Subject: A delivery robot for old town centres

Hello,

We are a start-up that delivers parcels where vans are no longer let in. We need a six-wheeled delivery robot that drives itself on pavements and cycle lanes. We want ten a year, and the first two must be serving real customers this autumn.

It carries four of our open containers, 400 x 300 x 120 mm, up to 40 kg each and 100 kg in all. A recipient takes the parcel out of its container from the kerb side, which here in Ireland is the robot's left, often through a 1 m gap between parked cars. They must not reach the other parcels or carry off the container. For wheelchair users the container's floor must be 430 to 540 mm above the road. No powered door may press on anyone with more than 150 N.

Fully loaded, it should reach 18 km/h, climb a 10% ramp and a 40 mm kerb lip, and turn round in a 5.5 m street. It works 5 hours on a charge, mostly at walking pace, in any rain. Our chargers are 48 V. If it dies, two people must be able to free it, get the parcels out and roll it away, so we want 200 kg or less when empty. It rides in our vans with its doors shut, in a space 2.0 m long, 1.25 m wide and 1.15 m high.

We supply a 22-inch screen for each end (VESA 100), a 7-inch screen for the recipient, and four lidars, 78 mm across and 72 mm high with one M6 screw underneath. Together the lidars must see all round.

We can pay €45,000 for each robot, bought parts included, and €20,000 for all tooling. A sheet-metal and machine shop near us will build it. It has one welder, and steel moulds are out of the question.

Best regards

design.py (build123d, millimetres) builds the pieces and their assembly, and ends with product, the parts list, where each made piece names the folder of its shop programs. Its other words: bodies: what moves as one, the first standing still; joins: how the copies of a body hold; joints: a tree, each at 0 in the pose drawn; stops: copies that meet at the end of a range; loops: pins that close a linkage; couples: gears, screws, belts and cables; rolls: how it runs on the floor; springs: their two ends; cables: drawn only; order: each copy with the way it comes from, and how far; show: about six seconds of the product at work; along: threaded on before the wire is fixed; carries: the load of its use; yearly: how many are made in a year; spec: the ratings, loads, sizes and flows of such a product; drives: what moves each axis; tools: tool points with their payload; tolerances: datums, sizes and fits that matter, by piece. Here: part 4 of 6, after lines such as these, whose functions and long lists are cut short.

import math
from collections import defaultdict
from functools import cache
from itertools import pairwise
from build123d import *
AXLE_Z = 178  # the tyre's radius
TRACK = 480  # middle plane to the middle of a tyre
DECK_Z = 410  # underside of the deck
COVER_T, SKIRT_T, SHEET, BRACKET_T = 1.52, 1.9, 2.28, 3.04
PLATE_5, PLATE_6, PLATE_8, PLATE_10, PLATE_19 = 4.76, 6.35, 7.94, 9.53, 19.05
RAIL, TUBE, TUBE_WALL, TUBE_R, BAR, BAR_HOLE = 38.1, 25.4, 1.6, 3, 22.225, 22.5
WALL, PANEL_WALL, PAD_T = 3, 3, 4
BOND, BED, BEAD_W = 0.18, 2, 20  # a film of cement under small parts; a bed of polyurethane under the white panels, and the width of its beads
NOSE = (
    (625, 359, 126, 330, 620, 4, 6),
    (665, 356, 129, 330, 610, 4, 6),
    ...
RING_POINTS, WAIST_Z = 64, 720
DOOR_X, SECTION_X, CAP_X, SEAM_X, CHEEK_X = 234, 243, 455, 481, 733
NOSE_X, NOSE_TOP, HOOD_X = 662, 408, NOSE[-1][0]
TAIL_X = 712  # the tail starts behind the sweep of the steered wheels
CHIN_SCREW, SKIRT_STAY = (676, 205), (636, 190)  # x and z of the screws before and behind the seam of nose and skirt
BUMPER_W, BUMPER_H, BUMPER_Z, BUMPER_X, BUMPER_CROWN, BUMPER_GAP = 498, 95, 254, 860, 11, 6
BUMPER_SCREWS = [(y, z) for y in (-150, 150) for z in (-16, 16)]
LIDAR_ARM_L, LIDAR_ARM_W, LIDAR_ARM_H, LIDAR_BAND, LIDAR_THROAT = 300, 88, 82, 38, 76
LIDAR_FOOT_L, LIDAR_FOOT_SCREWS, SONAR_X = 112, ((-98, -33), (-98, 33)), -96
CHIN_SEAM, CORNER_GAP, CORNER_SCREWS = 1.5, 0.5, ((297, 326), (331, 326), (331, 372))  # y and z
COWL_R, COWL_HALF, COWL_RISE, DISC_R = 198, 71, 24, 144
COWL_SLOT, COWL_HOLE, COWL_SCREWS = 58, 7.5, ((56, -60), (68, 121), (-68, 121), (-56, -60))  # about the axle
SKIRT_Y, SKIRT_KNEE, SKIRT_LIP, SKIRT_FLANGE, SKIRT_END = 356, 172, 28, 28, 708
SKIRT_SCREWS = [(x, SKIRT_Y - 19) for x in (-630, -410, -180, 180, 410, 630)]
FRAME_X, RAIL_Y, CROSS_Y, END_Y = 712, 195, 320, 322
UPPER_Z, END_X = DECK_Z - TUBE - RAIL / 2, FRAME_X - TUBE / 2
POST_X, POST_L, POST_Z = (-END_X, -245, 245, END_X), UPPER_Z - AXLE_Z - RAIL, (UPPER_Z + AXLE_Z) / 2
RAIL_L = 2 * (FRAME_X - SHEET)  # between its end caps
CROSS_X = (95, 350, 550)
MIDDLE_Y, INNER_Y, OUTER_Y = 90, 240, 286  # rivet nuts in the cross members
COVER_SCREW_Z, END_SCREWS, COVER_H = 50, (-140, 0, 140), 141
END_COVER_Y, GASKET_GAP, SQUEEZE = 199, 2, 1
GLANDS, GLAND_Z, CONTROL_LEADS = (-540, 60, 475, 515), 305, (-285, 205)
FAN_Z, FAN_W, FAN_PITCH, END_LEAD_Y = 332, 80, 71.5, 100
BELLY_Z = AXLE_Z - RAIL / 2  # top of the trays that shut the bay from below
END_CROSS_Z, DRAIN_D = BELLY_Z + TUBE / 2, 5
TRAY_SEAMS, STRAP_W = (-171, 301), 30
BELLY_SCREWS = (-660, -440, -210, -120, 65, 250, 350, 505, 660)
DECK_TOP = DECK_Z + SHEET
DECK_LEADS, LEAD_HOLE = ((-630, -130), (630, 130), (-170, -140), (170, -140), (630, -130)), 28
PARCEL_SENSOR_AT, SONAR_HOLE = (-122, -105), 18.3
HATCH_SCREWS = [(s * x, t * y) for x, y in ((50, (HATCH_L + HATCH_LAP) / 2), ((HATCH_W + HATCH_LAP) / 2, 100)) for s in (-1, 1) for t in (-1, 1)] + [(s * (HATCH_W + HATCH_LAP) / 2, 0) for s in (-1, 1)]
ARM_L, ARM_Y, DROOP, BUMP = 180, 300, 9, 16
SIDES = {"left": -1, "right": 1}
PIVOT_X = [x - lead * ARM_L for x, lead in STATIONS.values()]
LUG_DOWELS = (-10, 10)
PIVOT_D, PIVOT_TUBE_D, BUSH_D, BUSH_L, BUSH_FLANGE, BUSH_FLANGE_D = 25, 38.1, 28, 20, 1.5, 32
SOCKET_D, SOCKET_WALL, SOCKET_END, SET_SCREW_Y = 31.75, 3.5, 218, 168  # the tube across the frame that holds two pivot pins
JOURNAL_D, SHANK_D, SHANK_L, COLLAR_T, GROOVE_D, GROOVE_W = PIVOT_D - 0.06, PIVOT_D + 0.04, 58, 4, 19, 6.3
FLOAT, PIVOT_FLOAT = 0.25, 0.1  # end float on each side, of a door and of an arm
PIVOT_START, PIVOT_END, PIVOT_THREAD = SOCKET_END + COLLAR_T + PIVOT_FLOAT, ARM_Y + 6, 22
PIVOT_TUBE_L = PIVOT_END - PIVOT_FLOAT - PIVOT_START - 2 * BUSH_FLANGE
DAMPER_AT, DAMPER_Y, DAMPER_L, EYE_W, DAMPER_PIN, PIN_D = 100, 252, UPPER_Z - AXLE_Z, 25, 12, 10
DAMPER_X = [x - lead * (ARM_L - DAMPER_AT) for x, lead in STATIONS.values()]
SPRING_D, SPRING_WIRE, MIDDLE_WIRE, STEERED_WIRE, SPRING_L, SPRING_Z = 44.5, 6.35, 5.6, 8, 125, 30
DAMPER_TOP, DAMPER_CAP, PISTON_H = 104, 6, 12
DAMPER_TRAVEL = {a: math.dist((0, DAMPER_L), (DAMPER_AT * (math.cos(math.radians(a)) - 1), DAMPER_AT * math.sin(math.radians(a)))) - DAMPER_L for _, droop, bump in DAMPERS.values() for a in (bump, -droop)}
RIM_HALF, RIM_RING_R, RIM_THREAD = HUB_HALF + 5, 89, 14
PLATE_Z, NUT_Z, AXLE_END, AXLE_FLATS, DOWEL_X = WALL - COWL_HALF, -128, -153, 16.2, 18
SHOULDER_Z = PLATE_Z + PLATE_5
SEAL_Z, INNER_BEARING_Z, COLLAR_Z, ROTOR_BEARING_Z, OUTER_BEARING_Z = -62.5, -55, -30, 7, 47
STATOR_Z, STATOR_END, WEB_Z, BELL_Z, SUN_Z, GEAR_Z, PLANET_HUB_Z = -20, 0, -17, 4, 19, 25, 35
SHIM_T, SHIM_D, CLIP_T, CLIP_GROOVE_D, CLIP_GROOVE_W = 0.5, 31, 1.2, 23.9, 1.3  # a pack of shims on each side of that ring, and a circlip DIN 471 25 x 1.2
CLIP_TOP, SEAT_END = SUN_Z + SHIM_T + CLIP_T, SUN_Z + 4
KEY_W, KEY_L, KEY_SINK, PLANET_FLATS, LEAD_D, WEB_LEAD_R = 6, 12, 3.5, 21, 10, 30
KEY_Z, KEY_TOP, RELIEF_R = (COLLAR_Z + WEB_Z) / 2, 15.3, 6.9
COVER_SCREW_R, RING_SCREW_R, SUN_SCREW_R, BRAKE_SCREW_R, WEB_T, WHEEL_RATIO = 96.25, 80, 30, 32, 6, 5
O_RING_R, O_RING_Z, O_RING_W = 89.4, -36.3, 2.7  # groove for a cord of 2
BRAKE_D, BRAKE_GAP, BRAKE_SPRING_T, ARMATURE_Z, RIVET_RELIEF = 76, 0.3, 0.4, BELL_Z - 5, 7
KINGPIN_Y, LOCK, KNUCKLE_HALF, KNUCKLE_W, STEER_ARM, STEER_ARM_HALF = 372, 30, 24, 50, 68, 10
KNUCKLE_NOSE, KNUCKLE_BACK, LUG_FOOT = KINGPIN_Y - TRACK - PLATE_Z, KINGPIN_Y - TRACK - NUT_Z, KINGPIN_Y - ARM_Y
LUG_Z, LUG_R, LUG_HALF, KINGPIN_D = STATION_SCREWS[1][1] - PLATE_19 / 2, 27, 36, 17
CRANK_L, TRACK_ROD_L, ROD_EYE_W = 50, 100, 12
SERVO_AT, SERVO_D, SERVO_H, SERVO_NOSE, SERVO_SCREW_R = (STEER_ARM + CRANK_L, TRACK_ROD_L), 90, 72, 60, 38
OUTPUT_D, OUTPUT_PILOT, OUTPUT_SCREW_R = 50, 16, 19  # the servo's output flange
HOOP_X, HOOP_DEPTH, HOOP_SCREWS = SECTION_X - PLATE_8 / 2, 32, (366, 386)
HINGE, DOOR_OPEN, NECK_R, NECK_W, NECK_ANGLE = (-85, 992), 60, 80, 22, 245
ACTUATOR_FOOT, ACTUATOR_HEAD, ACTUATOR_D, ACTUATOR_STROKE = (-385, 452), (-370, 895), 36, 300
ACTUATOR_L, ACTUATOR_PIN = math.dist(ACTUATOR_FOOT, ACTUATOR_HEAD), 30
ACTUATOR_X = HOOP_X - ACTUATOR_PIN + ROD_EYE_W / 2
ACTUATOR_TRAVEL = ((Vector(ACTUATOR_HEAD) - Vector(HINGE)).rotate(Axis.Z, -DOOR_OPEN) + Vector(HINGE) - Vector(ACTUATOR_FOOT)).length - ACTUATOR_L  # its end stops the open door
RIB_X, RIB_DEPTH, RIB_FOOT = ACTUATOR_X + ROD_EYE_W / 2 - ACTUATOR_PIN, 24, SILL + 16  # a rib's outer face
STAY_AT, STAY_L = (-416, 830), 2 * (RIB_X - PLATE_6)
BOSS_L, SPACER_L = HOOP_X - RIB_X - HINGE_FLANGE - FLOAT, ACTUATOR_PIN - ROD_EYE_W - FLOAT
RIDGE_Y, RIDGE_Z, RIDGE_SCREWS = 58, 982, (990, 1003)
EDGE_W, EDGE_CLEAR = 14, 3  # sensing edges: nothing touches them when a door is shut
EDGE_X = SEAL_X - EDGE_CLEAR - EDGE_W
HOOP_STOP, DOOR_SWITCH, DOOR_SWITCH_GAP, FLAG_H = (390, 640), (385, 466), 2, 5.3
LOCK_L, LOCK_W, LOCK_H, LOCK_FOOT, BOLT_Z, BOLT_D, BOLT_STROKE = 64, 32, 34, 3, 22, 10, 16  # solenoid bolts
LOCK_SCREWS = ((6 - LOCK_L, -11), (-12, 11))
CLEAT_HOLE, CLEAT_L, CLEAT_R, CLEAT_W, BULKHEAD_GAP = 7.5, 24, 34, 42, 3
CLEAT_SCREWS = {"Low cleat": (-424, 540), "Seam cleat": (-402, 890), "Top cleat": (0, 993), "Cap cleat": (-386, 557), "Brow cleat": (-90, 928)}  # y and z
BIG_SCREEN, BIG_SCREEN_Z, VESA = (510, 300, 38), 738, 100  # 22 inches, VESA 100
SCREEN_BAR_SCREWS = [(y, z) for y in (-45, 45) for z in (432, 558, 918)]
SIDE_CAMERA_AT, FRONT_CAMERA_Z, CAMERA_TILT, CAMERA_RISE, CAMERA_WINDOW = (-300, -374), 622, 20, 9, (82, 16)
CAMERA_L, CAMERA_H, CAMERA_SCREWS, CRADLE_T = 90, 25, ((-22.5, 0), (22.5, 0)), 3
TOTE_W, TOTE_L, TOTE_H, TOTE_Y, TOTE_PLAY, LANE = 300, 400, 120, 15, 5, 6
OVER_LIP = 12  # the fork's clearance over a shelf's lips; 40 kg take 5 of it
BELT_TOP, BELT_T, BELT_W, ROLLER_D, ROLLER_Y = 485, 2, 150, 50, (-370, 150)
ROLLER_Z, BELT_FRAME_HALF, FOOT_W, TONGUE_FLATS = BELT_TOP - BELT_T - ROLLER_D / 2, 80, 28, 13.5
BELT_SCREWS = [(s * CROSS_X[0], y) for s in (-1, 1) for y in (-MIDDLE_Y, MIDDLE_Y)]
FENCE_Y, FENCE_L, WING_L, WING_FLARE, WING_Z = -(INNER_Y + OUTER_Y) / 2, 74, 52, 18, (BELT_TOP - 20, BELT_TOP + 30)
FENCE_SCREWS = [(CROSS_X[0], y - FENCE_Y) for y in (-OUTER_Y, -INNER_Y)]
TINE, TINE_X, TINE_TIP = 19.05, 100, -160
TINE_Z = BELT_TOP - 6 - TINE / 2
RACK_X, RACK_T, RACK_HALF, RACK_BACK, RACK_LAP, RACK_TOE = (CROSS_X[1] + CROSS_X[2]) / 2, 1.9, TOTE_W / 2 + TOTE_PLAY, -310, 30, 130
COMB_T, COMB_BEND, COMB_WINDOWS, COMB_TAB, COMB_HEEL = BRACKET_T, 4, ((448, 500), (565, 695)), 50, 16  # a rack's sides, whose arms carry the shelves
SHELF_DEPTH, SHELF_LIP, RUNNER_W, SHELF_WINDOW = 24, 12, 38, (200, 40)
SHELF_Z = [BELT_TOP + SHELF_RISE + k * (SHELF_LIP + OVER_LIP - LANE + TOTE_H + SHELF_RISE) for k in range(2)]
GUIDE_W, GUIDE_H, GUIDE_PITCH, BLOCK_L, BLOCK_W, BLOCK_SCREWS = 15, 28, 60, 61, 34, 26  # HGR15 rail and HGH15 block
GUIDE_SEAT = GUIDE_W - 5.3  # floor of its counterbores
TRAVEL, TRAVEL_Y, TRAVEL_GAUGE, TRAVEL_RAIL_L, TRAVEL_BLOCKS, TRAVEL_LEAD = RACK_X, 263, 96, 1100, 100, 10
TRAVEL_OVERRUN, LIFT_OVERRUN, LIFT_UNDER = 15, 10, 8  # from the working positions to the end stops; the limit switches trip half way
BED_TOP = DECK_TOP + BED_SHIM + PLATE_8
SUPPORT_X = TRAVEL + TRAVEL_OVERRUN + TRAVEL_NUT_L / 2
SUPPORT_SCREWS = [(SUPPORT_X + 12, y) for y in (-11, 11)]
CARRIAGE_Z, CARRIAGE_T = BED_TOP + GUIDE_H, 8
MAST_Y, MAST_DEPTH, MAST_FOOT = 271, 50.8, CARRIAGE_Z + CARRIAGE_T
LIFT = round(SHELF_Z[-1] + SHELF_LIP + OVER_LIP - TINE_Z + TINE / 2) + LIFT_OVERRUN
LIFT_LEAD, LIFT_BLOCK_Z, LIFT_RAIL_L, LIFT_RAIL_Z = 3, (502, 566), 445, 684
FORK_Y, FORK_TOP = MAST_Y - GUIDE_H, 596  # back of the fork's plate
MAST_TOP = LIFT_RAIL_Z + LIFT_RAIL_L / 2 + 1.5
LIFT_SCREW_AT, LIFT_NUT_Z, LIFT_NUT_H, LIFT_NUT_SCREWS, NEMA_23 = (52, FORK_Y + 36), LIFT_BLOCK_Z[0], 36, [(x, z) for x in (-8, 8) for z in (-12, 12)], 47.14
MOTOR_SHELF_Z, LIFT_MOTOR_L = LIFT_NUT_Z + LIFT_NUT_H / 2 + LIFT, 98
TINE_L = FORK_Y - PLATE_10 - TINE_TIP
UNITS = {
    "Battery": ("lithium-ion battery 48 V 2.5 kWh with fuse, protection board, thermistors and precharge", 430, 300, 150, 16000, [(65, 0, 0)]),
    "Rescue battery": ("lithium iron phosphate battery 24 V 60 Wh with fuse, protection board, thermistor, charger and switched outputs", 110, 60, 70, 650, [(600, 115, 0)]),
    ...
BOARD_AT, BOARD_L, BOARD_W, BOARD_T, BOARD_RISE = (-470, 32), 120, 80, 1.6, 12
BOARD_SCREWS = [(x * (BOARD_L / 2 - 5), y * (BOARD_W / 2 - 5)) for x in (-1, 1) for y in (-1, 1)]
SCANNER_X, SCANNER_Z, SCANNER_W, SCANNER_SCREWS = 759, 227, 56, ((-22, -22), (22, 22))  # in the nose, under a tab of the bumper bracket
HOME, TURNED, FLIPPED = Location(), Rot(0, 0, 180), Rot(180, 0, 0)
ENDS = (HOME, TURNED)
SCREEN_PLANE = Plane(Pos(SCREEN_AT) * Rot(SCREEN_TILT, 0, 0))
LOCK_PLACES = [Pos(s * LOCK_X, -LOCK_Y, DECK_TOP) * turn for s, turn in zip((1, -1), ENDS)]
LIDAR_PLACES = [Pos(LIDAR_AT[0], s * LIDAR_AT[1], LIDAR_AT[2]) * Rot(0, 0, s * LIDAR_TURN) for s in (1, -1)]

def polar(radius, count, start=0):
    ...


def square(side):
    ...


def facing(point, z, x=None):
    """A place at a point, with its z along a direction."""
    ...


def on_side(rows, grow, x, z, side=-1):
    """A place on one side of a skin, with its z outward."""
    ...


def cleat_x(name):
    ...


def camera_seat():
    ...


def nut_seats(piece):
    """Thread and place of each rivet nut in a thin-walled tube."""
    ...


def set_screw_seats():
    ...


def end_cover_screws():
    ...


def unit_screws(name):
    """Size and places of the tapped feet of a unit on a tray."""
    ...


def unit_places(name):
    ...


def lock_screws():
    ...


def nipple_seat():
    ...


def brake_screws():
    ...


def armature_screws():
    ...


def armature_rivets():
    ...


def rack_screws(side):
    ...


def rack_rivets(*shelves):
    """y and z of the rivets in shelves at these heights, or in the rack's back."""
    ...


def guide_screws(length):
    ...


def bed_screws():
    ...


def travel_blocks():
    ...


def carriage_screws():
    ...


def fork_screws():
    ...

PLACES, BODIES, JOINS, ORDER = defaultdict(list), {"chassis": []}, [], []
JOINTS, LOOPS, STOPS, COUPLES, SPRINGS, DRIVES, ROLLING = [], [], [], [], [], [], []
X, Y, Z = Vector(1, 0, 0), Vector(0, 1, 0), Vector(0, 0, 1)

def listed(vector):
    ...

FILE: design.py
class Stage:
    """What is built aside as one group, in a frame of its own. Moves lead from a copy's place outward."""

    def __init__(self, name, place=HOME, body="chassis"):
        self.name, self.place, self.body, self.steps = name, place, body, []

    def point(self, *point):
        return listed((self.place * Pos(*point)).position)

    def way(self, vector):
        return listed((self.place * Pos(vector)).position - self.place.position)

    def copy(self, piece, at=HOME, body=None, **joins):
        PLACES[piece].append(self.place * at)
        name = f"{piece}-{len(PLACES[piece])}"
        BODIES.setdefault(body or self.body, []).append(name)
        JOINS.extend([name, other, how] for how, others in joins.items() for other in ([others] if isinstance(others, str) else others))
        return name

    def step(self, names, *moves, **words):
        if len(moves) == 1:
            words |= {"from": self.way(moves[0].normalized()), "travel": round(moves[0].length)}
        elif moves:
            words |= {"path": [self.way(move) for move in moves]}
        self.steps.append({"put": names, **words})
        return names

    def put(self, piece, *moves, at=HOME, body=None, **joins):
        return self.step([self.copy(piece, at, body, **joins)], *moves)[0]

    def each(self, piece, move, places, body=None, **joins):
        return self.step([self.copy(piece, at, body, **joins) for at in places], move)

    def screws(self, piece, places, body=None, then=()):
        """Screws that all point the same way, set with medium thread-locker; then: their further way out."""
        length = int(piece.split("x")[-1]) + 13 * piece.startswith("Shoulder")
        return self.step([self.copy(piece, at, body) for at in places], Plane(places[0]).z_dir * (length + 2), *then)

    def bed(self, piece, places, **joins):
        """Beads of adhesive, laid on spacers."""
        return self.step([self.copy(piece, at, **joins) for at in places], in_place="poured")

    def rivet_nuts(self, *pieces):
        """Sets the rivet nuts of all copies of these tubes, one side after the other."""
        sides = defaultdict(list)
        for piece in pieces:
            for n, place in enumerate(PLACES[piece], 1):
                for d, seat in nut_seats(piece):
                    sides[tuple(listed(Plane(place * seat).z_dir))].append(self.copy(f"Rivet nut M{d}", place * seat, crimp=f"{piece}-{n}"))
        for way, names in sides.items():
            self.step(names, 15 * Vector(way))

    def bearing(self, size, move, at, shaft, shaft_body, housing):
        """The ring that turns under its load is pressed. On a wheel's fixed axle, 6204 and 6205 are only push fits"""
        inner = self.copy(f"Inner ring {size}", at, shaft_body, press=shaft)
        self.step([inner, self.copy(f"Outer ring {size}", at, press=housing)], move)

    def take(self, stage, *moves, **words):
        ORDER.append({"group": stage.name, "steps": stage.steps})
        self.step([f"@{stage.name}"], *moves, **words)

    def joint(self, name, kind, on, moves, at, axis, **words):
        JOINTS.append({"name": name, "type": kind, "on": on, "moves": moves, "at": self.point(*at), "axis": self.way(axis), **words})

    def loop(self, between, at, axis):
        LOOPS.append({"between": between, "at": self.point(*at), "axis": self.way(axis)})


def level(points, z, turn=HOME):
    """Places at one height."""
    return [Pos(x, y, z) * turn for x, y in points]

def build_frame():
    """MIG welded in a jig. The seats of all rivet nuts are then drilled through templates that share one datum.
    It is powder coated with damper pins, bores and threads masked. The chromed pivot pins go in after that."""
    frame, sides = Stage("frame"), SIDES.values()
    lower = frame.step([frame.copy("Lower rail", Pos(0, s * RAIL_Y, AXLE_Z)) for s in sides])
    across = [facing((x, 0, AXLE_Z), Y, Z) for x in PIVOT_X]
    sockets = frame.each("Pivot socket", 450 * Y, across, weld=lower)
    frame.each("End cross", 40 * Z, [end * Pos(END_X, 0, END_CROSS_Z) for end in ENDS], weld=lower)
    frame.each("Seam strap", -20 * Z, [Pos(x, 0, BELLY_Z) for x in TRAY_SEAMS], weld=lower)
    posts, upper = {}, []
    for s, rail in zip(sides, lower):
        posts[s] = frame.each("Post", 40 * Z, [facing((x, s * RAIL_Y, POST_Z), s * X, s * Y) for x in POST_X], weld=rail)
        upper.append(frame.put("Upper rail", 40 * Z, at=Pos(0, s * RAIL_Y, UPPER_Z), weld=posts[s]))
        frame.each("Damper post", 80 * s * Y, [facing((x, s * (DAMPER_Y - EYE_W / 2), UPPER_Z), s * Y) for x in DAMPER_X], weld=upper[-1])
    for rail, place in zip([*lower, *upper], [*PLACES["Lower rail"], *PLACES["Upper rail"]]):
        for s in sides:
            frame.put("Rail cap", 20 * s * X, at=place * facing((s * RAIL_L / 2, 0, 0), s * X, Y), weld=rail)
    top = DECK_Z - TUBE / 2
    frame.each("Cross member", 40 * Z, [Pos(s * x, 0, top) for x in CROSS_X for s in sides], weld=upper)
    for end, k in zip(ENDS, (-1, 0)):
        out, middle = Plane(end).x_dir, TAIL_X + CORNER_GAP - PLATE_6 / 2
        beam = frame.put("End member", 40 * Z, at=end * Pos(END_X, 0, top), weld=upper)
        frame.each("Corner bracket", 20 * out, [end * facing((middle, 0, 0), s * X, s * Y) for s in sides], weld=beam)
        bracket = frame.put("Bumper bracket", 60 * out, at=end * Pos(0, 0, BUMPER_Z), weld=[posts[s][k] for s in sides])
        frame.each("Clinch nut M6", -10 * out, [end * facing((HOOD_X - WALL - BRACKET_T, y, BUMPER_Z + z), -X) for y, z in BUMPER_SCREWS], press=bracket)
    frame.put("Scanner tab", 10 * X, -120 * Z, at=TURNED * Pos(SCANNER_X, 0, SCANNER_Z), weld=bracket)
    frame.rivet_nuts("Lower rail", "Post", "End cross", "Cross member", "End member")
    for s in sides:
        ends = [(f"{piece}-{n}", Pos(place.position.X, s * y, top)) for piece, y in (("Cross member", CROSS_Y), ("End member", END_Y)) for n, place in enumerate(PLACES[piece], 1)]
        frame.step([frame.copy("Tube plug", place * Rot(-s * 90, 0, 0), press=tube) for tube, place in ends], 20 * s * Y)
        frame.step([frame.copy("Pivot pin", facing((x, s * (SOCKET_END + COLLAR_T), AXLE_Z), s * Y), press=tube) for x, tube in zip(PIVOT_X, sockets)], 70 * s * Y)
    frame.screws("Set screw M6x8", [tube * seat * Pos(0, 0, (GROOVE_D - SOCKET_D) / 2 + 8) for tube in across for seat in set_screw_seats()])
    for end, rail in zip(ENDS, upper):
        frame.put("Deck seal", 30 * Plane(end).y_dir, -50 * Z, 2 * (FRAME_X + 20) * X, at=end * Plane.XZ.offset(RAIL_Y - RAIL / 2 - 10).location, glue=rail)
    return frame


def retain_eye(stage, end):
    """Washer and screw on the end of a damper's pin."""
    stage.put("Washer M6", 10 * Plane(end).z_dir, at=end)
    stage.screws("Button screw M6x12", [end * Pos(0, 0, 1.6)])


def hang_arm(robot, name, x, lead, side, kind, droop, bump):
    """A swing arm with its coil-over damper. The damper comes off its pins when the arm is drawn out by an eye's width."""
    body, tube_body, rod_body = f"{name} arm", f"{name} damper", f"{name} damper rod"
    arm = Stage(body, facing((x - lead * ARM_L, side * ARM_Y, AXLE_Z), side * Y, lead * X), body)
    start, eye_z = PIVOT_START - ARM_Y + BUSH_FLANGE, DAMPER_Y - ARM_Y
    plate = arm.put("Swing arm")
    boss = arm.put("Pivot tube", -40 * Z, at=Pos(0, 0, start), weld=plate)
    arm.put("Damper stud", -20 * Z, at=Pos(DAMPER_AT, 0, eye_z + EYE_W / 2) * FLIPPED, weld=plate)
    for face in (Pos(0, 0, start + PIVOT_TUBE_L), Pos(0, 0, start) * FLIPPED):
        arm.put("Pivot bush", 30 * Plane(face).z_dir, at=face, press=boss)
        arm.put("Pivot seal", 10 * Plane(face).z_dir, at=face * Pos(0, 0, (BUSH_FLANGE + PIVOT_FLOAT) / 2))
    arm.put("Grease nipple", -15 * X, at=Pos(0, 0, start) * nipple_seat())
    strut = Stage(tube_body, Pos(arm.point(DAMPER_AT, 0, eye_z)), tube_body)
    steered = kind == "Steered damper"
    parts = [strut.copy(f"{kind} body"), strut.copy(f"{kind} rod", body=rod_body), strut.copy(f"{kind} spring", Pos(0, 0, SPRING_Z))]
    parts += [strut.copy("Bump stop", body=rod_body)] if steered else []
    arm.step(parts, -30 * Z)
    retain_eye(arm, Pos(DAMPER_AT, 0, eye_z - EYE_W / 2) * FLIPPED)
    robot.take(arm, 110 * side * Y)
    end = arm.place * Pos(0, 0, PIVOT_END - ARM_Y)
    robot.put("Washer M12", 20 * side * Y, at=end)
    robot.screws("Cap screw M12x20", [end * Pos(0, 0, 3)])
    retain_eye(robot, strut.place * facing((0, side * EYE_W / 2, DAMPER_L), side * Y))
    robot.joint(f"{name} swing", "hinge", "chassis", body, arm.point(0, 0, eye_z), -lead * Y, range=[-droop, bump])
    strut.joint(f"{name} damper eye", "hinge", body, tube_body, (0, 0, 0), Y)
    strut.joint(f"{name} damper stroke", "slide", tube_body, rod_body, (0, 0, DAMPER_TOP), Z, range=listed(DAMPER_TRAVEL[angle] for angle in (bump, -droop)))
    strut.loop([rod_body, "chassis"], (0, 0, DAMPER_L), Y)
    STOPS.extend({"joint": f"{name} swing", "at": angle, "between": [parts[0], other]} for angle, other in ((-droop, parts[1]), (bump, parts[3 if steered else 1])))
    SPRINGS.append({"copy": parts[2], "from": [tube_body, strut.point(0, 0, SPRING_Z)], "to": [rod_body, strut.point(0, 0, SPRING_Z + SPRING_L)]})


def wheel_place(x, side):
    return facing((x, side * TRACK, AXLE_Z), side * Y, -side * X)


def build_wheel(name, place, hub):
    """A geared hub motor with its tyre and cowl; hub is the body that holds its axle."""
    wheel, rotor, brake = (f"{name} {part}" for part in ("wheel", "rotor", "brake"))
    drive = Stage(f"{name} drive", place, hub)
    axle = drive.put("Axle")
    drive.put("Key", 20 * X, at=Pos(12.5 - KEY_SINK, 0, KEY_Z), press=axle)

    core = Stage(f"{name} stator", place, hub)
    carrier = core.put("Stator carrier")
    stator = core.put("Stator", 30 * Z, glue=carrier)
    magnet = core.put("Brake magnet", 30 * Z)
    core.screws("Button screw M4x12", level(brake_screws(), WEB_Z - WEB_T, FLIPPED))
    core.put("Encoder head", 20 * Z, glue=carrier)
    drive.take(core, 100 * Z)
    drive.put("Axle spacer", 90 * Z)
    drive.put("Shim pack", 70 * Z, at=Pos(0, 0, ROTOR_BEARING_Z - SHIM_T))  # chosen to give the brake its gap

    bell = Stage(f"{name} bell", place, rotor)
    cup = bell.put("Rotor bell")
    magnets = bell.put("Rotor", -30 * Z, glue=cup)
    bell.put("Encoder ring", -30 * Z, glue=cup)
    bell.bearing(6005, 20 * Z, Pos(0, 0, ROTOR_BEARING_Z), [], hub, cup)
    leaf, armature = bell.step([bell.copy("Brake spring"), bell.copy("Brake armature", body=brake)], -30 * Z)
    bell.screws("Button screw M4x8", level(armature_screws(), BELL_Z - BRAKE_SPRING_T, FLIPPED))
    drive.take(bell, 90 * Z)  # pushed home by a sleeve on the inner ring, which lies open
    drive.put("Shim pack", 60 * Z, at=Pos(0, 0, SUN_Z))  # chosen to leave the circlip no play
    drive.put("Circlip", 60 * Z, at=Pos(0, 0, CLIP_TOP - CLIP_T), snap=axle)
    sun, _, gear = drive.step([drive.copy("Sun gear", body=rotor), drive.copy("Planet carrier"), drive.copy("Ring gear", body=wheel)], 60 * Z)
    drive.screws("Countersunk screw M4x16", level(polar(SUN_SCREW_R, 3), GEAR_Z - 0.5), rotor, then=[40 * Z])

    lid = Stage(f"{name} cover", place, wheel)
    cover = lid.put("Hub cover")
    lid.bearing(6205, 30 * Z, Pos(0, 0, INNER_BEARING_Z), axle, hub, cover)
    lid.put("Hub seal", -20 * Z, at=Pos(0, 0, SEAL_Z), press=cover)
    lid.put("O-ring", 15 * Z, at=Pos(0, 0, O_RING_Z))
    drive.take(lid, -120 * Z)

    rim = Stage(f"{name} rim", place, wheel)
    drum = rim.put("Hub shell")
    rim.bearing(6204, -110 * Z, Pos(0, 0, OUTER_BEARING_Z), axle, hub, drum)
    drive.take(rim, 130 * Z)
    drive.screws("Sealing screw M5x10", level(polar(RING_SCREW_R, 3), RIM_HALF), wheel)
    drive.put("Rim ring", -120 * Z, at=Pos(0, 0, -RIM_HALF) * FLIPPED, body=wheel)
    drive.screws("Button screw M5x20", level(polar(COVER_SCREW_R, 6), -RIM_HALF - BRACKET_T, FLIPPED), wheel)
    tyre = drive.put("Tyre", 125 * Z, body=wheel, press=[drum, cover])
    drive.put("Rim ring", 30 * Z, at=Pos(0, 0, RIM_HALF), body=wheel)
    drive.screws("Button screw M5x12", level(polar(COVER_SCREW_R, 6), RIM_HALF + BRACKET_T), wheel)
    drive.put("Torque plate", -90 * Z)

    cowl = Stage(f"{name} cowl", place * Pos(0, COWL_RISE), hub)
    outer = cowl.put("Cowl half")
    cowl.put("Cowl half", -20 * Z, at=Rot(0, 180, 0), glue=outer)
    cowl.put("Disc", 20 * Z, at=Pos(0, 0, COWL_HALF + BOND / 3), glue=outer)
    drive.take(cowl, 330 * Y)
    drive.screws("Fairing screw M5x8", level(COWL_SCREWS, -COWL_HALF, FLIPPED))

    axis = Vector(drive.way(-Y)).cross(X)
    for body, z in ((wheel, 0), (rotor, ROTOR_BEARING_Z + 6)):
        JOINTS.append({"name": body, "type": "hinge", "on": hub, "moves": body, "at": drive.point(0, 0, z), "axis": listed(axis)})
    drive.joint(brake, "slide", rotor, brake, (0, 0, BELL_Z - BRAKE_SPRING_T), -Z, range=[0, BRAKE_GAP])  # drawn released; without current the magnet draws it shut
    STOPS.extend({"joint": brake, "at": at, "between": [armature, stop]} for at, stop in ((0, leaf), (BRAKE_GAP, magnet)))
    screw, rivet = (drive.point(*points[0], BELL_Z - BRAKE_SPRING_T / 2) for points in (armature_screws(), armature_rivets()))
    SPRINGS.append({"copy": leaf, "from": [rotor, screw], "to": [brake, rivet]})
    COUPLES.append({"follows": rotor, "drive": wheel, "ratio": -WHEEL_RATIO, "between": [sun, gear], "unit": True})
    DRIVES.append({"joint": wheel, "by": [stator, magnets], "rated": 16, "peak": 50, "speed": 1800, "brake": True})
    ROLLING.append([wheel, tyre])
    return drive


def clamp_axle(drive, holder, piece, nut):
    """Dowels the torque plate to a carrier or knuckle, and draws the axle in."""
    holder.each("Dowel", 20 * Z, level(((-DOWEL_X, 0), (DOWEL_X, 0)), SHOULDER_Z - 16.3), press=piece)
    drive.take(holder, -90 * Z)
    drive.put("Washer M16", -60 * Z, at=Pos(0, 0, NUT_Z - 3))
    drive.put(nut, -60 * Z, at=Pos(0, 0, NUT_Z - 3) * FLIPPED)


def fixed_wheel(name, x, side):
    drive = build_wheel(name, wheel_place(x, side), f"{name} arm")
    holder = Stage(f"{name} carrier", drive.place, drive.body)
    clamp_axle(drive, holder, holder.put("Wheel carrier"), "Axle nut")  # set with thread-locker
    return drive


def crank_angle(lock):
    """The servo's angle for an angle of the left knuckle."""
    reach = Vector(*polar(STEER_ARM, 1, lock)[0]) - Vector(SERVO_AT)
    opening = math.acos((CRANK_L**2 + reach.length**2 - TRACK_ROD_L**2) / (2 * CRANK_L * reach.length))
    return math.degrees(math.atan2(reach.Y, reach.X) - opening) + 180


def steered_wheel(name, x, side):
    """The knuckle turns between two lugs; a servo on the upper one works it by crank and track rod."""
    arm, knuckle, crank, link = (f"{name} {part}" for part in ("arm", "knuckle", "crank", "track rod"))
    drive = build_wheel(name, wheel_place(x, side), knuckle)
    head = Stage(f"{name} steering", Pos(x, side * KINGPIN_Y, AXLE_Z), arm)
    holder = Stage(knuckle, drive.place, knuckle)
    upright = drive.place.inverse() * head.place
    piece = holder.put("Knuckle", at=upright * (HOME if side < 0 else FLIPPED))
    pins = [holder.put("Kingpin", 30 * s * Y, at=upright * turn, press=piece) for s, turn in ((1, HOME), (-1, FLIPPED))]
    clamp_axle(drive, holder, piece, "Lock nut M16")
    head.take(drive)
    lugs = (("Upper lug" if side < 0 else "Mirrored upper lug", HOME), ("Lower lug", Rot(0, 180, 0) if side < 0 else FLIPPED))
    for (kind, turn), pin in zip(lugs, pins):
        seat = Stage(f"{name} {kind.lower()}", head.place * turn * Pos(0, 0, LUG_Z), arm)
        lug_piece, foot = seat.put(kind), -Y if kind.startswith("Mirrored") else Y
        seat.bearing(6203, -20 * Z, HOME, pin, knuckle, lug_piece)
        seat.put("Bearing cap", 15 * Z, at=Pos(0, 0, PLATE_19 - 7), press=lug_piece)
        seat.each("Dowel", 20 * foot, [facing(Vector(x, 0, PLATE_19 / 2) + (LUG_FOOT - 10) * foot, foot) for x in LUG_DOWELS], press=lug_piece)
        head.take(seat, 30 * Plane(turn).z_dir)
    servo, under = Pos(SERVO_AT[0], -side * SERVO_AT[1]), -STEER_ARM_HALF
    by = head.step([head.copy("Steering servo", servo), head.copy("Servo shaft", servo, crank)], 70 * Z)
    head.screws("Cap screw M5x25", [servo * place for place in level(polar(SERVO_SCREW_R, 4, 45), LUG_Z, FLIPPED)])
    head.put("Crank", -20 * Z, at=servo * Pos(0, 0, under), body=crank)
    head.screws("Button screw M6x16", [servo * place for place in level(polar(OUTPUT_SCREW_R, 6), under, FLIPPED)], crank)
    ends = [(STEER_ARM, -side * y, under - ROD_EYE_W / 2) for y in (0, TRACK_ROD_L)]
    head.put("Track rod", -30 * Z, at=facing(ends[0], -side * Y, X), body=link)
    for end, body in zip(ends, (knuckle, crank)):
        head.screws("Shoulder screw 10x12", [Pos(end) * Pos(0, 0, -ROD_EYE_W / 2) * FLIPPED], body)
    head.joint(f"{name} steering", "hinge", arm, knuckle, (0, 0, 0), Z, range=[-LOCK, LOCK])
    head.joint(f"{name} servo", "hinge", arm, crank, servo.position + 20 * Z, Z, range=sorted(round(-side * crank_angle(a), 1) for a in (-LOCK, LOCK)))
    head.joint(link, "hinge", crank, link, ends[1], Z)
    head.loop([link, knuckle], ends[0], Z)
    DRIVES.append({"joint": f"{name} servo", "by": by, "rated": 50, "peak": 120, "speed": 75, "brake": True})
    return head


def close_bays(robot):
    """Side and end covers on their seals. The front fan blows in and the rear one out, each through its filter."""
    for name, side in SIDES.items():
        face = side * (RAIL_Y + TUBE / 2 + COVER_T)
        lid = Stage(f"{name} cover")
        sheet = lid.put(f"{name.capitalize()} cover", at=Plane.XZ.offset(-face - COVER_T * (side < 0)).location * Pos(0, POST_Z))
        for s in (-1, 1):
            lid.put("Cover seal", 10 * side * Y, at=facing((0, face, POST_Z + s * COVER_H / 2), s * Z, side * s * X), glue=sheet)
        robot.take(lid, -(2 * FRAME_X + 130) * X)
        robot.screws("Button screw M4x12", [facing((x, face, POST_Z + s * COVER_SCREW_Z), side * Y) for x in POST_X for s in (-1, 1)])
        glands = [facing((x, face, GLAND_Z), side * Y, X) for x in GLANDS]
        robot.step([robot.copy("Cable gland", place) for place in glands], 16 * side * Y, -220 * Z)  # their inserts have a hole for each lead
        robot.step([robot.copy("Nut M16", place * Pos(0, 0, -COVER_T - 8)) for place in glands], -45 * side * Y, -220 * Z)
    robot.step([robot.copy("Cover grommet", facing((x, RAIL_Y + TUBE / 2 + COVER_T, GLAND_Z), -Y)) for x in CONTROL_LEADS], -45 * Y, -220 * Z)
    for end, name in zip(ENDS, ("rear", "front")):
        lid = Stage(f"{name} end cover", end * Plane.YZ.offset(FRAME_X + GASKET_GAP).location)
        lid.put("End gasket", -10 * Z, glue=lid.put("End cover"))
        lid.put("Fan", 20 * Z, at=Pos(0, FAN_Z, COVER_T))
        lid.screws("Button screw M4x12", [Pos(0, FAN_Z) * place for place in level(square(FAN_PITCH), 0, FLIPPED)])
        lid.each("Cover grommet", 10 * Z, [Pos(s * END_LEAD_Y, FAN_Z) for s in (-1, 1)])
        robot.take(lid, 6 * Plane(end).x_dir, 260 * Z)
        robot.screws("Button screw M4x12", [lid.place * place for place in level(end_cover_screws(), COVER_T)])


def fit_tray(robot, piece, x0, x1):
    """A tray is fitted out on the bench, and goes into the bay from below."""
    tray, under = Stage(piece.lower()), BELLY_Z - SHEET
    sheet = tray.put(piece, at=Pos(0, 0, BELLY_Z))
    if piece == "Front tray":
        board = Pos(*BOARD_AT, under)
        tray.each("Standoff", -20 * Z, [board * Pos(p) for p in BOARD_SCREWS], press=sheet)
        tray.put("Vehicle board", 20 * Z, at=board * Pos(0, 0, BOARD_RISE))
        tray.screws("Button screw M3x6", [board * place for place in level(BOARD_SCREWS, BOARD_RISE + BOARD_T)])
    for name in UNITS:
        d, feet = unit_screws(name)
        for place in (place for place in unit_places(name) if x0 < place.position.X < x1):
            tray.put(name, 20 * Z, at=place)
            tray.screws(f"Button screw M{d}x{2 * d}", [place * foot for foot in level(feet, -SHEET, FLIPPED)])
    robot.take(tray, -220 * Z)
    robot.screws("Button screw M4x12", level([(x, s * RAIL_Y) for x in BELLY_SCREWS if x0 < x < x1 for s in (-1, 1)], under, FLIPPED))


def fit_depth_camera(stage, place, seat):
    camera = place * camera_seat()
    stage.put("Camera mount", 20 * Plane(place).z_dir, at=place, glue=seat)
    stage.put("Depth camera", 90 * Plane(camera).x_dir, at=camera)
    stage.screws("Button screw M3x6", [camera * back for back in level(CAMERA_SCREWS, CAMERA_H + CRADLE_T)])


def fit_control(stage, piece, place, wall, *then):
    """A switch or socket through a wall, with its nut behind; then: the nut's further way out."""
    stage.put(piece, 50 * Plane(place).z_dir, at=place)
    stage.put("Panel nut", -40 * Plane(place).z_dir, *then, at=place * Pos(0, 0, -wall - 6))


def fit_deck(robot):
    top = Stage("deck")
    deck = top.put("Deck", at=Pos(0, 0, DECK_Z))
    hatch_screws = [(s * RACK_X + x, y) for x, y in HATCH_SCREWS for s in (-1, 1)]
    top.each("Clinch nut M4", -10 * Z, level(hatch_screws, DECK_Z, FLIPPED) + [screw * Pos(0, 0, -SHEET) * FLIPPED for screw in lock_screws()], press=deck)
    for end, name in zip(ENDS, ("rear", "front")):
        lid = Stage(f"{name} hatch", end * Pos(RACK_X, 0, DECK_TOP + GASKET_GAP))
        lid.put("Hatch gasket", -10 * Z, glue=lid.put("Hatch"))
        top.take(lid, 10 * Z)
        top.put("Sill seal", 20 * Z, at=end, glue=deck)
        top.put("Hood seal", 20 * Z, at=end, glue=deck)
    top.screws("Button screw M4x10", level(hatch_screws, DECK_TOP + GASKET_GAP + COVER_T))
    for name, side in SIDES.items():
        valance, screws = Stage(f"{name} skirt"), [(x, side * y) for x, y in SKIRT_SCREWS]
        sheet = valance.put(f"{name.capitalize()} skirt")
        valance.each("Clinch nut M4", -10 * Z, level(screws, DECK_Z - SKIRT_T, FLIPPED), press=sheet)
        top.take(valance, -30 * Z)
        top.screws("Button screw M4x8", level(screws, DECK_TOP))
    top.put("Parcel sensor", -30 * Z, at=Pos(*PARCEL_SENSOR_AT, DECK_Z) * FLIPPED, glue=deck)
    top.each("Deck grommet", 10 * Z, level(DECK_LEADS, DECK_Z))
    for end in ENDS:
        fit_depth_camera(top, end * Pos(*SIDE_CAMERA_AT, DECK_TOP), deck)
    robot.take(top, 300 * Z)


def fit_nose(robot):
    """The nose with its two sides; the scanner goes in through its chin."""
    nose, stays = Stage("nose", TURNED), []
    chin = nose.put("Nose")
    for side, kind in ((-1, "Nose side"), (1, "Mirrored nose side")):
        filler, seat = Stage(kind.lower(), TURNED), on_side(NOSE, 0, *CHIN_SCREW, side)
        stays.append(facing((SKIRT_STAY[0], side * SKIRT_Y, SKIRT_STAY[1]), side * Y))
        piece = filler.put(kind, glue=chin)
        for place in (seat * Pos(0, 0, -WALL - 0.3), stays[-1] * Pos(0, 0, -SKIRT_T)):
            filler.put("Insert", 15 * Plane(place).z_dir, at=place, press=piece)
        nose.take(filler, -20 * side * Y, -100 * X)
        nose.screws("Button screw M5x10", [seat])
    robot.take(nose, -210 * X)
    for stay in stays:
        robot.screws("Button screw M5x10", [TURNED * stay])
    under = TURNED * Pos(SCANNER_X, 0, SCANNER_Z)
    robot.put("Safety scanner", -110 * Z, at=under)
    robot.each("Button screw M4x10", -110 * Z, [under * place for place in level(SCANNER_SCREWS, -5, FLIPPED)])


def fit_chassis_end(robot, end, name):
    """The bumper and two lidar arms of nose or tail."""
    out, hood = Plane(end).x_dir, end * Plane.YZ.offset(HOOD_X + BUMPER_GAP).location * Pos(0, BUMPER_Z)
    pad = robot.put("Bumper pad", 20 * out, at=hood)
    robot.each("Button screw M6x16", 60 * out, [hood * place for place in level(BUMPER_SCREWS, 4 - BUMPER_GAP)])
    robot.put("Bumper", 60 * out, at=hood, glue=pad)  # on hook-and-loop tape, so that it pulls off the screws
    for side, kind, place in zip((-1, 1), ("Lidar arm", "Mirrored lidar arm"), LIDAR_PLACES):
        base, backs = place * Pos(0, 0, -LIDAR_ARM_H / 2), [facing((TAIL_X + CORNER_GAP, side * y, z), -X) for y, z in CORNER_SCREWS]
        arm = Stage(f"{name} {kind.lower()}", end)
        fork = arm.put(kind)
        arm.each("Insert", -15 * X, backs, press=fork)  # all inserts are melted in
        arm.each("Insert", -15 * Z, [base * p for p in level(LIDAR_FOOT_SCREWS, SHEET, FLIPPED)], press=fork)
        sensors = Stage(f"{arm.name} sensors", end * base)
        foot = sensors.put("Lidar foot")
        sensors.put("Sonar", 20 * Z, at=Pos(SONAR_X, 0, SHEET), glue=foot)
        sensors.put("Lidar", 20 * Z, at=Pos(0, 0, SHEET))
        sensors.screws("Button screw M6x12", [FLIPPED])
        arm.take(sensors, -90 * Z)
        arm.screws("Button screw M5x10", [base * p for p in level(LIDAR_FOOT_SCREWS, 0, FLIPPED)])
        robot.take(arm, 160 * out)
        robot.screws("Button screw M5x16", [end * back * Pos(0, 0, PLATE_6) for back in backs])


def fit_belt(robot):
    unit, wheels = Stage("belt unit"), []
    unit.put("Belt frame")
    for name, y, out, ear in (("Drum", ROLLER_Y[0], -Y, COVER_T), ("Idler", ROLLER_Y[1], Y, 0)):
        place, body = facing((0, y, ROLLER_Z), X, Z), f"belt {name.lower()}"
        wheels.append(unit.step([unit.copy(f"{name} axle", place), unit.copy(f"{name} shell", place, body)], 60 * out))
        if ear:
            unit.put("Nip guard", 60 * out)
        for s in (-1, 1):
            seat = facing((s * (BELT_FRAME_HALF + SHEET + ear), y, ROLLER_Z), s * X)
            unit.put("Washer M8", 15 * s * X, at=seat)
            unit.screws("Button screw M8x16", [seat * Pos(0, 0, 2)])
        unit.joint(body, "hinge", "chassis", body, (0, y, ROLLER_Z), -X)
    belt = unit.step([unit.copy("Belt")], in_place="threaded")[0]  # its hinge splice is pinned on the rollers; drawn endless
    robot.take(unit, 120 * Z)
    robot.screws("Button screw M5x16", level(BELT_SCREWS, DECK_TOP + SHEET))
    fences = [Pos(0, FENCE_Y) * end for end in ENDS]
    robot.each("Belt fence", 130 * Z, fences)
    robot.screws("Button screw M5x20", [fence * place for fence in fences for place in level(FENCE_SCREWS, DECK_TOP + SHEET + RACK_T)])
    COUPLES.append({"follows": "belt idler", "drive": "belt drum", "between": [wheels[1][1], wheels[0][1]], "belt": belt})
    DRIVES.append({"joint": "belt drum", "by": wheels[0], "rated": 5, "peak": 10, "speed": 320})


def fit_racks(robot):
    """A rack is screwed down before its shelves cover the screws."""
    for s, name in ((-1, "front"), (1, "rear")):
        rack = Stage(f"{name} rack", Pos(s * RACK_X, 0, 0))
        rivets = lambda side, *shelves: [facing((side * (RACK_HALF + COMB_T), y, z), side * X) for y, z in rack_rivets(*shelves)]
        rack.put("Rack")
        for t, side in ((1, "Rack side"), (-1, "Mirrored rack side")):
            rack.put(side, 40 * t * X)
            rack.each("Rivet", 15 * t * X, rivets(t))
        robot.take(rack, 120 * Z)
        robot.screws("Button screw M5x16", [rack.place * place for t in (-1, 1) for place in level(rack_screws(t), DECK_TOP + COMB_T)], then=[350 * Z])
        for z in SHELF_Z:
            robot.put("Shelf", 520 * Y, at=rack.place * Pos(0, 0, z))
            for t in (-1, 1):
                robot.each("Rivet", 15 * t * X, [rack.place * place for place in rivets(t, z)])


def under_shelf(k):
    """The lift at which the empty fork passes in the lane under a shelf."""
    return round(SHELF_Z[k] - SHELF_DEPTH - LANE - TINE_Z - TINE / 2)


def over_shelf(k):
    """The lift at which the laden fork passes over a shelf's lips."""
    return round(SHELF_Z[k] + SHELF_LIP + OVER_LIP - TINE_Z + TINE / 2)


def fit_travel(robot):
    """The handler's twin rails, with the ball screw between them. A shim at each screw is peeled until the bed lies flat to 0.05 on the welded frame."""
    bed = Stage("handler", Pos(0, TRAVEL_Y, BED_TOP))
    bed.put("Handler bed", at=Pos(0, 0, -PLATE_8))
    for y in (-TRAVEL_GAUGE / 2, TRAVEL_GAUGE / 2):
        bed.put("Travel rail", 20 * Z, at=Pos(0, y, 0))
        bed.screws("Cap screw M4x16", level([(x, y) for x in guide_screws(TRAVEL_RAIL_L)], GUIDE_SEAT))
    for x, y in travel_blocks():
        bed.put("Guide block", X * math.copysign(TRAVEL_RAIL_L / 2 + 20, x), at=Pos(x, y, 0), body="carriage")
    axis = Pos(0, 0, GUIDE_H / 2)
    motor, spindle, nut, bearing = bed.step([bed.copy("Travel motor", axis), bed.copy("Travel screw", axis * Rot(0, 90, 0), "travel screw"), bed.copy("Travel nut", axis, "carriage"), bed.copy("Travel bearing", axis * TURNED)], 40 * Z)
    bed.screws("Cap screw M4x16", level([(s * x, y) for x, y in SUPPORT_SCREWS for s in (-1, 1)], GUIDE_SEAT))
    robot.each("Bed shim", 20 * Z, level(bed_screws(), DECK_TOP))
    robot.take(bed, 60 * Z, 250 * Y)
    robot.screws("Button screw M5x25", level(bed_screws(), BED_TOP))
    end = TRAVEL + TRAVEL_OVERRUN
    bed.joint("travel", "slide", "chassis", "carriage", (0, 0, GUIDE_H / 2), X, range=[-end, end], after={"lift": under_shelf(0)})
    bed.joint("travel screw", "hinge", "chassis", "travel screw", (SUPPORT_X + 10, 0, GUIDE_H / 2), X)
    STOPS.extend({"joint": "travel", "at": s * end, "between": [nut, stop]} for s, stop in ((-1, bearing), (1, motor)))
    COUPLES.append({"follows": "travel screw", "drive": "travel", "ratio": -360 / TRAVEL_LEAD, "between": [spindle, nut], "unit": True})
    DRIVES.append({"joint": "travel", "by": [motor, spindle], "rated": 180, "peak": 500, "speed": 200, "brake": True})


def fit_lift(robot):
    """The handler's carriage, whose mast lifts a fork."""
    tower = Stage("mast", body="carriage")
    plate = tower.put("Carriage plate", at=Pos(0, TRAVEL_Y, CARRIAGE_Z))
    mast = tower.put("Mast", 30 * Z, at=Pos(0, MAST_Y, 0), weld=plate)
    shelf = tower.put("Motor shelf", 70 * Y, at=Pos(0, 0, MOTOR_SHELF_Z), weld=mast)
    tower.put("Mast cap", 30 * Z, at=Pos(0, MAST_Y + MAST_DEPTH / 2, MAST_TOP), weld=mast)
    tower.rivet_nuts("Mast")
    guide = lambda z: facing((0, MAST_Y, z), -Y, Z)
    tower.put("Lift rail", -60 * Y, at=guide(LIFT_RAIL_Z))
    tower.screws("Cap screw M4x20", [guide(LIFT_RAIL_Z + z) * Pos(0, 0, GUIDE_SEAT) for z in guide_screws(LIFT_RAIL_L)])
    for z in LIFT_BLOCK_Z:
        tower.put("Guide block", (MAST_TOP + 50 - z) * Z, at=guide(z), body="fork")
    robot.take(tower, 100 * Z)
    robot.screws("Button screw M4x12", [Pos(0, TRAVEL_Y, 0) * place for place in level(carriage_screws(), MAST_FOOT)], "carriage")
    lift = Pos(LIFT_SCREW_AT)
    parts = [robot.copy("Lift motor", lift * Pos(0, 0, MOTOR_SHELF_Z + PLATE_8), "carriage"), robot.copy("Lift screw", lift, "lift screw"), robot.copy("Lift nut", lift * Pos(0, 0, LIFT_NUT_Z), "fork")]
    motor, spindle, nut = robot.step(parts, 3 * Z, -80 * Y, 500 * Z)
    robot.screws("Countersunk screw M4x12", [lift * place for place in level(square(NEMA_23), MOTOR_SHELF_Z, FLIPPED)], "carriage", then=[-10 * Z, 100 * X])
    fork, face = Stage("fork", body="fork"), Plane.XZ.offset(-FORK_Y).location
    back = fork.put("Fork plate", at=face)
    fork.each("Tine", -30 * Y, [Pos(s * TINE_X, TINE_TIP + TINE_L / 2, TINE_Z) for s in (-1, 1)], weld=back)
    robot.take(fork, 3 * Z, -20 * Y, 450 * Z)
    robot.screws("Button screw M4x14", [face * place for place in level(fork_screws(), PLATE_10)], "fork", then=[-20 * Y, 450 * Z])
    robot.joint("lift", "slide", "carriage", "fork", (0, FORK_Y + GUIDE_H / 2, sum(LIFT_BLOCK_Z) / 2), Z, range=[-LIFT_UNDER, LIFT])
    robot.joint("lift screw", "hinge", "carriage", "lift screw", (*LIFT_SCREW_AT, MOTOR_SHELF_Z + 20), Z)
    STOPS.extend({"joint": "lift", "at": at, "between": pair} for at, pair in ((-LIFT_UNDER, [back, plate]), (LIFT, [nut, shelf])))
    COUPLES.append({"follows": "lift screw", "drive": "lift", "ratio": -360 / LIFT_LEAD, "between": [spindle, nut], "unit": True})
    DRIVES.append({"joint": "lift", "by": [motor, spindle], "rated": 600, "peak": 1200, "speed": 50, "brake": True})


def unlocked(name):
    """The bolts of one door, drawn back."""
    return {f"{name} door bolt {k}": -BOLT_STROKE for k in (1, 2)}


def fit_lock(stage, place, name, *way_out):
    """A solenoid bolt on two clinch nuts; gives its bolt."""
    lock, up = Stage(name, stage.place * place), Plane(place).z_dir
    parts = stage.step([lock.copy("Lock case"), lock.copy("Lock bolt", facing((0, 0, BOLT_Z), X), name)], 40 * up, *way_out)
    stage.screws("Button screw M4x8", [place * screw for screw in level(LOCK_SCREWS, LOCK_FOOT)], then=[30 * up, *way_out])
    lock.joint(name, "slide", "chassis", name, (-10, 0, BOLT_Z), X, range=[-BOLT_STROKE, 0])
    STOPS.extend({"joint": name, "at": at, "between": parts} for at in (-BOLT_STROKE, 0))
    DRIVES.append({"joint": name, "by": parts, "rated": 10, "peak": 20, "speed": 200})
    return parts[1]

def stand_hoop(robot, end, name):
    """A hoop on the deck, with its seals and hinge bosses, the screw actuator of one door, and the switch and stop button of the other."""
    case, ram, inward = f"{name} door actuator", f"{name} door ram", -Plane(end).x_dir
    arch, face = Stage(f"{name} hoop", end), Plane.YZ.offset(HOOP_X).location
    hoop = arch.put("Hoop", at=face)
    arch.put("Hoop seal", -20 * X, at=face, glue=hoop)
    fit_control(arch, "Stop button", facing((HOOP_X, *HOOP_STOP), -X), PLATE_8)
    seals = [arch.put(seal, -20 * X, glue=hoop) for seal in ("Door seal", "Mirrored door seal")]
    arch.put("Door switch", -40 * X, at=facing((HOOP_X, *DOOR_SWITCH), -X))
    arch.put("Switch nut", -50 * X, at=facing((HOOP_X, *DOOR_SWITCH), -X))
    arch.put("Switch nut", 20 * X, at=facing((HOOP_X + PLATE_8, *DOOR_SWITCH), X))
    robot.take(arch, 560 * Z)
    robot.screws("Button screw M4x10", [end * p for p in level([(SECTION_X, s * y) for y in HOOP_SCREWS for s in (-1, 1)], DECK_Z, FLIPPED)])
    bosses = [end * facing((HOOP_X, s * HINGE[0], HINGE[1]), -X) for s in (-1, 1)]
    robot.each("Hinge boss", 20 * inward, bosses)
    robot.screws("Button screw M8x20", [boss * Pos(0, 0, -PLATE_8) * FLIPPED for boss in bosses])
    along = (Vector(0, *ACTUATOR_HEAD) - Vector(0, *ACTUATOR_FOOT)).normalized()
    strut = Stage(case, end * facing((ACTUATOR_X, *ACTUATOR_FOOT), along, X.cross(along)), case)
    robot.put("Spacer", 20 * inward, at=end * facing((HOOP_X, *ACTUATOR_FOOT), -X))
    by = robot.step([strut.copy("Actuator case"), strut.copy("Actuator rod", body=ram)], 40 * inward)
    robot.screws("Shoulder screw 10x30", [end * facing((HOOP_X - ACTUATOR_PIN, *ACTUATOR_FOOT), -X)])
    robot.put("Nut M8", -15 * inward, at=end * facing((HOOP_X + PLATE_8, *ACTUATOR_FOOT), X))
    strut.joint(case, "hinge", "chassis", case, (0, 0, 0), Y)
    strut.joint(ram, "slide", case, ram, (0, 0, ACTUATOR_L - 40), Z, range=listed((0, ACTUATOR_TRAVEL)), after=unlocked(name))
    strut.loop([ram, f"{name} door"], (0, 0, ACTUATOR_L), Y)
    DRIVES.append({"joint": ram, "by": by, "rated": 120, "peak": 180, "speed": 75, "brake": True})
    return hoop, by, seals


def tie_hoops(robot):
    ridges = robot.each("Ridge", 60 * Z, [Plane.XZ.offset(s * RIDGE_Y).location for s in (-1, 1)])
    for end in ENDS:
        robot.screws("Button screw M4x16", [end * facing((HOOP_X + PLATE_8, s * RIDGE_Y, z), X) for z in RIDGE_SCREWS for s in (-1, 1)])
    return ridges


def hang_door(robot, end, name, piece, actuator):
    """A wing on two ribs, hinged under the roof. Its lower edge pushes with 80 N when the actuator cuts out.
    Nearer the hinge, the sensing edges along its sides and top stop it and send it back at a touch. A bolt in the foot of each rib locks it."""
    bolts = [fit_lock(robot, end * place, joint, -20 * Plane(end * place).x_dir, -220 * Plane(end).y_dir) for place, joint in zip(LOCK_PLACES, unlocked(name))]
    body = f"{name} door"
    door, side = Stage(body, end, body), Plane(end)
    leaf, ribs = door.put(piece), Stage(f"{body} ribs", end, body)
    stay = ribs.put("Door stay", at=Pos(0, *STAY_AT) * Rot(0, 0, 90))
    for s, x, edge in ((1, RIB_X - PLATE_6, EDGE_X), (-1, -RIB_X, -EDGE_X - EDGE_W)):
        door.put("Door edge", 20 * Y - 12 * Z, at=Plane.YZ.offset(edge).location, glue=leaf)
        bed = door.bed("Rib bed", [Plane.YZ.offset(x).location], glue=leaf)
        rib = ribs.put("Door rib", 20 * s * X, at=Plane.YZ.offset(x).location, weld=stay, glue=bed)
        ribs.put("Hinge bush", 20 * s * X, at=facing((s * RIB_X, *HINGE), s * X), press=rib)
    ribs.put("Switch flag", -15 * X, at=facing((-RIB_X, -DOOR_SWITCH[0], DOOR_SWITCH[1]), -X))
    door.take(ribs, 60 * Y - 40 * Z)
    if piece == "Screen door":
        out = 20 * SCREEN_PLANE.z_dir
        frame = door.put("Screen frame", -out, glue=leaf)
        door.put("Small screen", -out, at=SCREEN_PLANE.location, glue=frame)
        door.put("Screen glass", out, glue=leaf)
        door.put("Bezel", out, glue=leaf)
    pin = lambda x, point, way: end * facing((x, *point), way)
    robot.take(door, 80 * Z - 48 * side.y_dir, 220 * Z - 380 * side.y_dir, aside={bolt: listed(-s * BOLT_STROKE * side.x_dir) for bolt, s in zip(bolts, (1, -1))})
    for s in (-1, 1):
        robot.screws("Shoulder screw 10x12", [pin(s * (HOOP_X - BOSS_L - 12), HINGE, -s * X)])
    way_out = -80 * side.x_dir, 75 * side.y_dir, 90 * Z, 155 * side.y_dir, 110 * Z  # over the guard and through the open roof
    robot.put("Spacer", 40 * side.y_dir, *way_out, at=pin(RIB_X, ACTUATOR_HEAD, X), body=body)
    behind_hoop = 35 * side.x_dir, 270 * side.y_dir, -190 * side.x_dir, 200 * Z
    robot.screws("Shoulder screw 10x30", [pin(RIB_X + ACTUATOR_PIN, ACTUATOR_HEAD, X)], body, then=behind_hoop)
    robot.put("Nut M8", -15 * side.x_dir, 40 * side.y_dir, *way_out, at=pin(RIB_X - PLATE_6, ACTUATOR_HEAD, -X), body=body)
    door.joint(body, "hinge", "chassis", body, (0, *HINGE), -X, range=[0, DOOR_OPEN], holds_by=actuator, after=unlocked(name))
    STOPS.append({"joint": body, "at": DOOR_OPEN, "between": actuator})


def stand_bulkhead(robot, end, name):
    wall, face = Stage(f"{name} bulkhead", end), Plane.YZ.offset(FRAME_X - SHEET).location
    screen = Stage(f"{name} screen", end)
    screen.put("Screen bar")
    screen.put("Big screen", 20 * X, at=face * Pos(0, BIG_SCREEN_Z))
    screen.screws("Button screw M4x8", [face * Pos(0, BIG_SCREEN_Z) * place for place in level(square(VESA), -SHEET, FLIPPED)])
    sheet = wall.put("Bulkhead")
    wall.each("Clinch nut M4", 10 * X, [face * place for place in level(SCREEN_BAR_SCREWS, SHEET)], press=sheet)
    wall.take(screen, -70 * X)
    wall.screws("Button screw M4x8", [face * place for place in level(SCREEN_BAR_SCREWS, -SHEET, FLIPPED)])
    robot.take(wall, 60 * Z)
    robot.screws("Button screw M5x16", [end * p for p in level([(END_X, s * y) for y in (MIDDLE_Y, INNER_Y) for s in (-1, 1)], DECK_TOP + SHEET)])


def fit_cleat(hood, name, side, shells):
    """Gives the place of the cleat's screw."""
    y, z = CLEAT_SCREWS[name]
    kind, seat = name if side < 0 else f"Mirrored {name.lower()}", facing((cleat_x(name), -side * y, z), -X)
    cleat = Stage(f"{hood.name} {kind.lower()}", hood.place)
    cleat.put("Insert", -15 * X, at=seat, press=cleat.put(kind, glue=shells))
    hood.take(cleat, 40 * Vector(0, side * y, WAIST_Z - z).normalized(), -(FRAME_X - HOOP_X + CLEAT_L) * X)
    return hood.place * seat
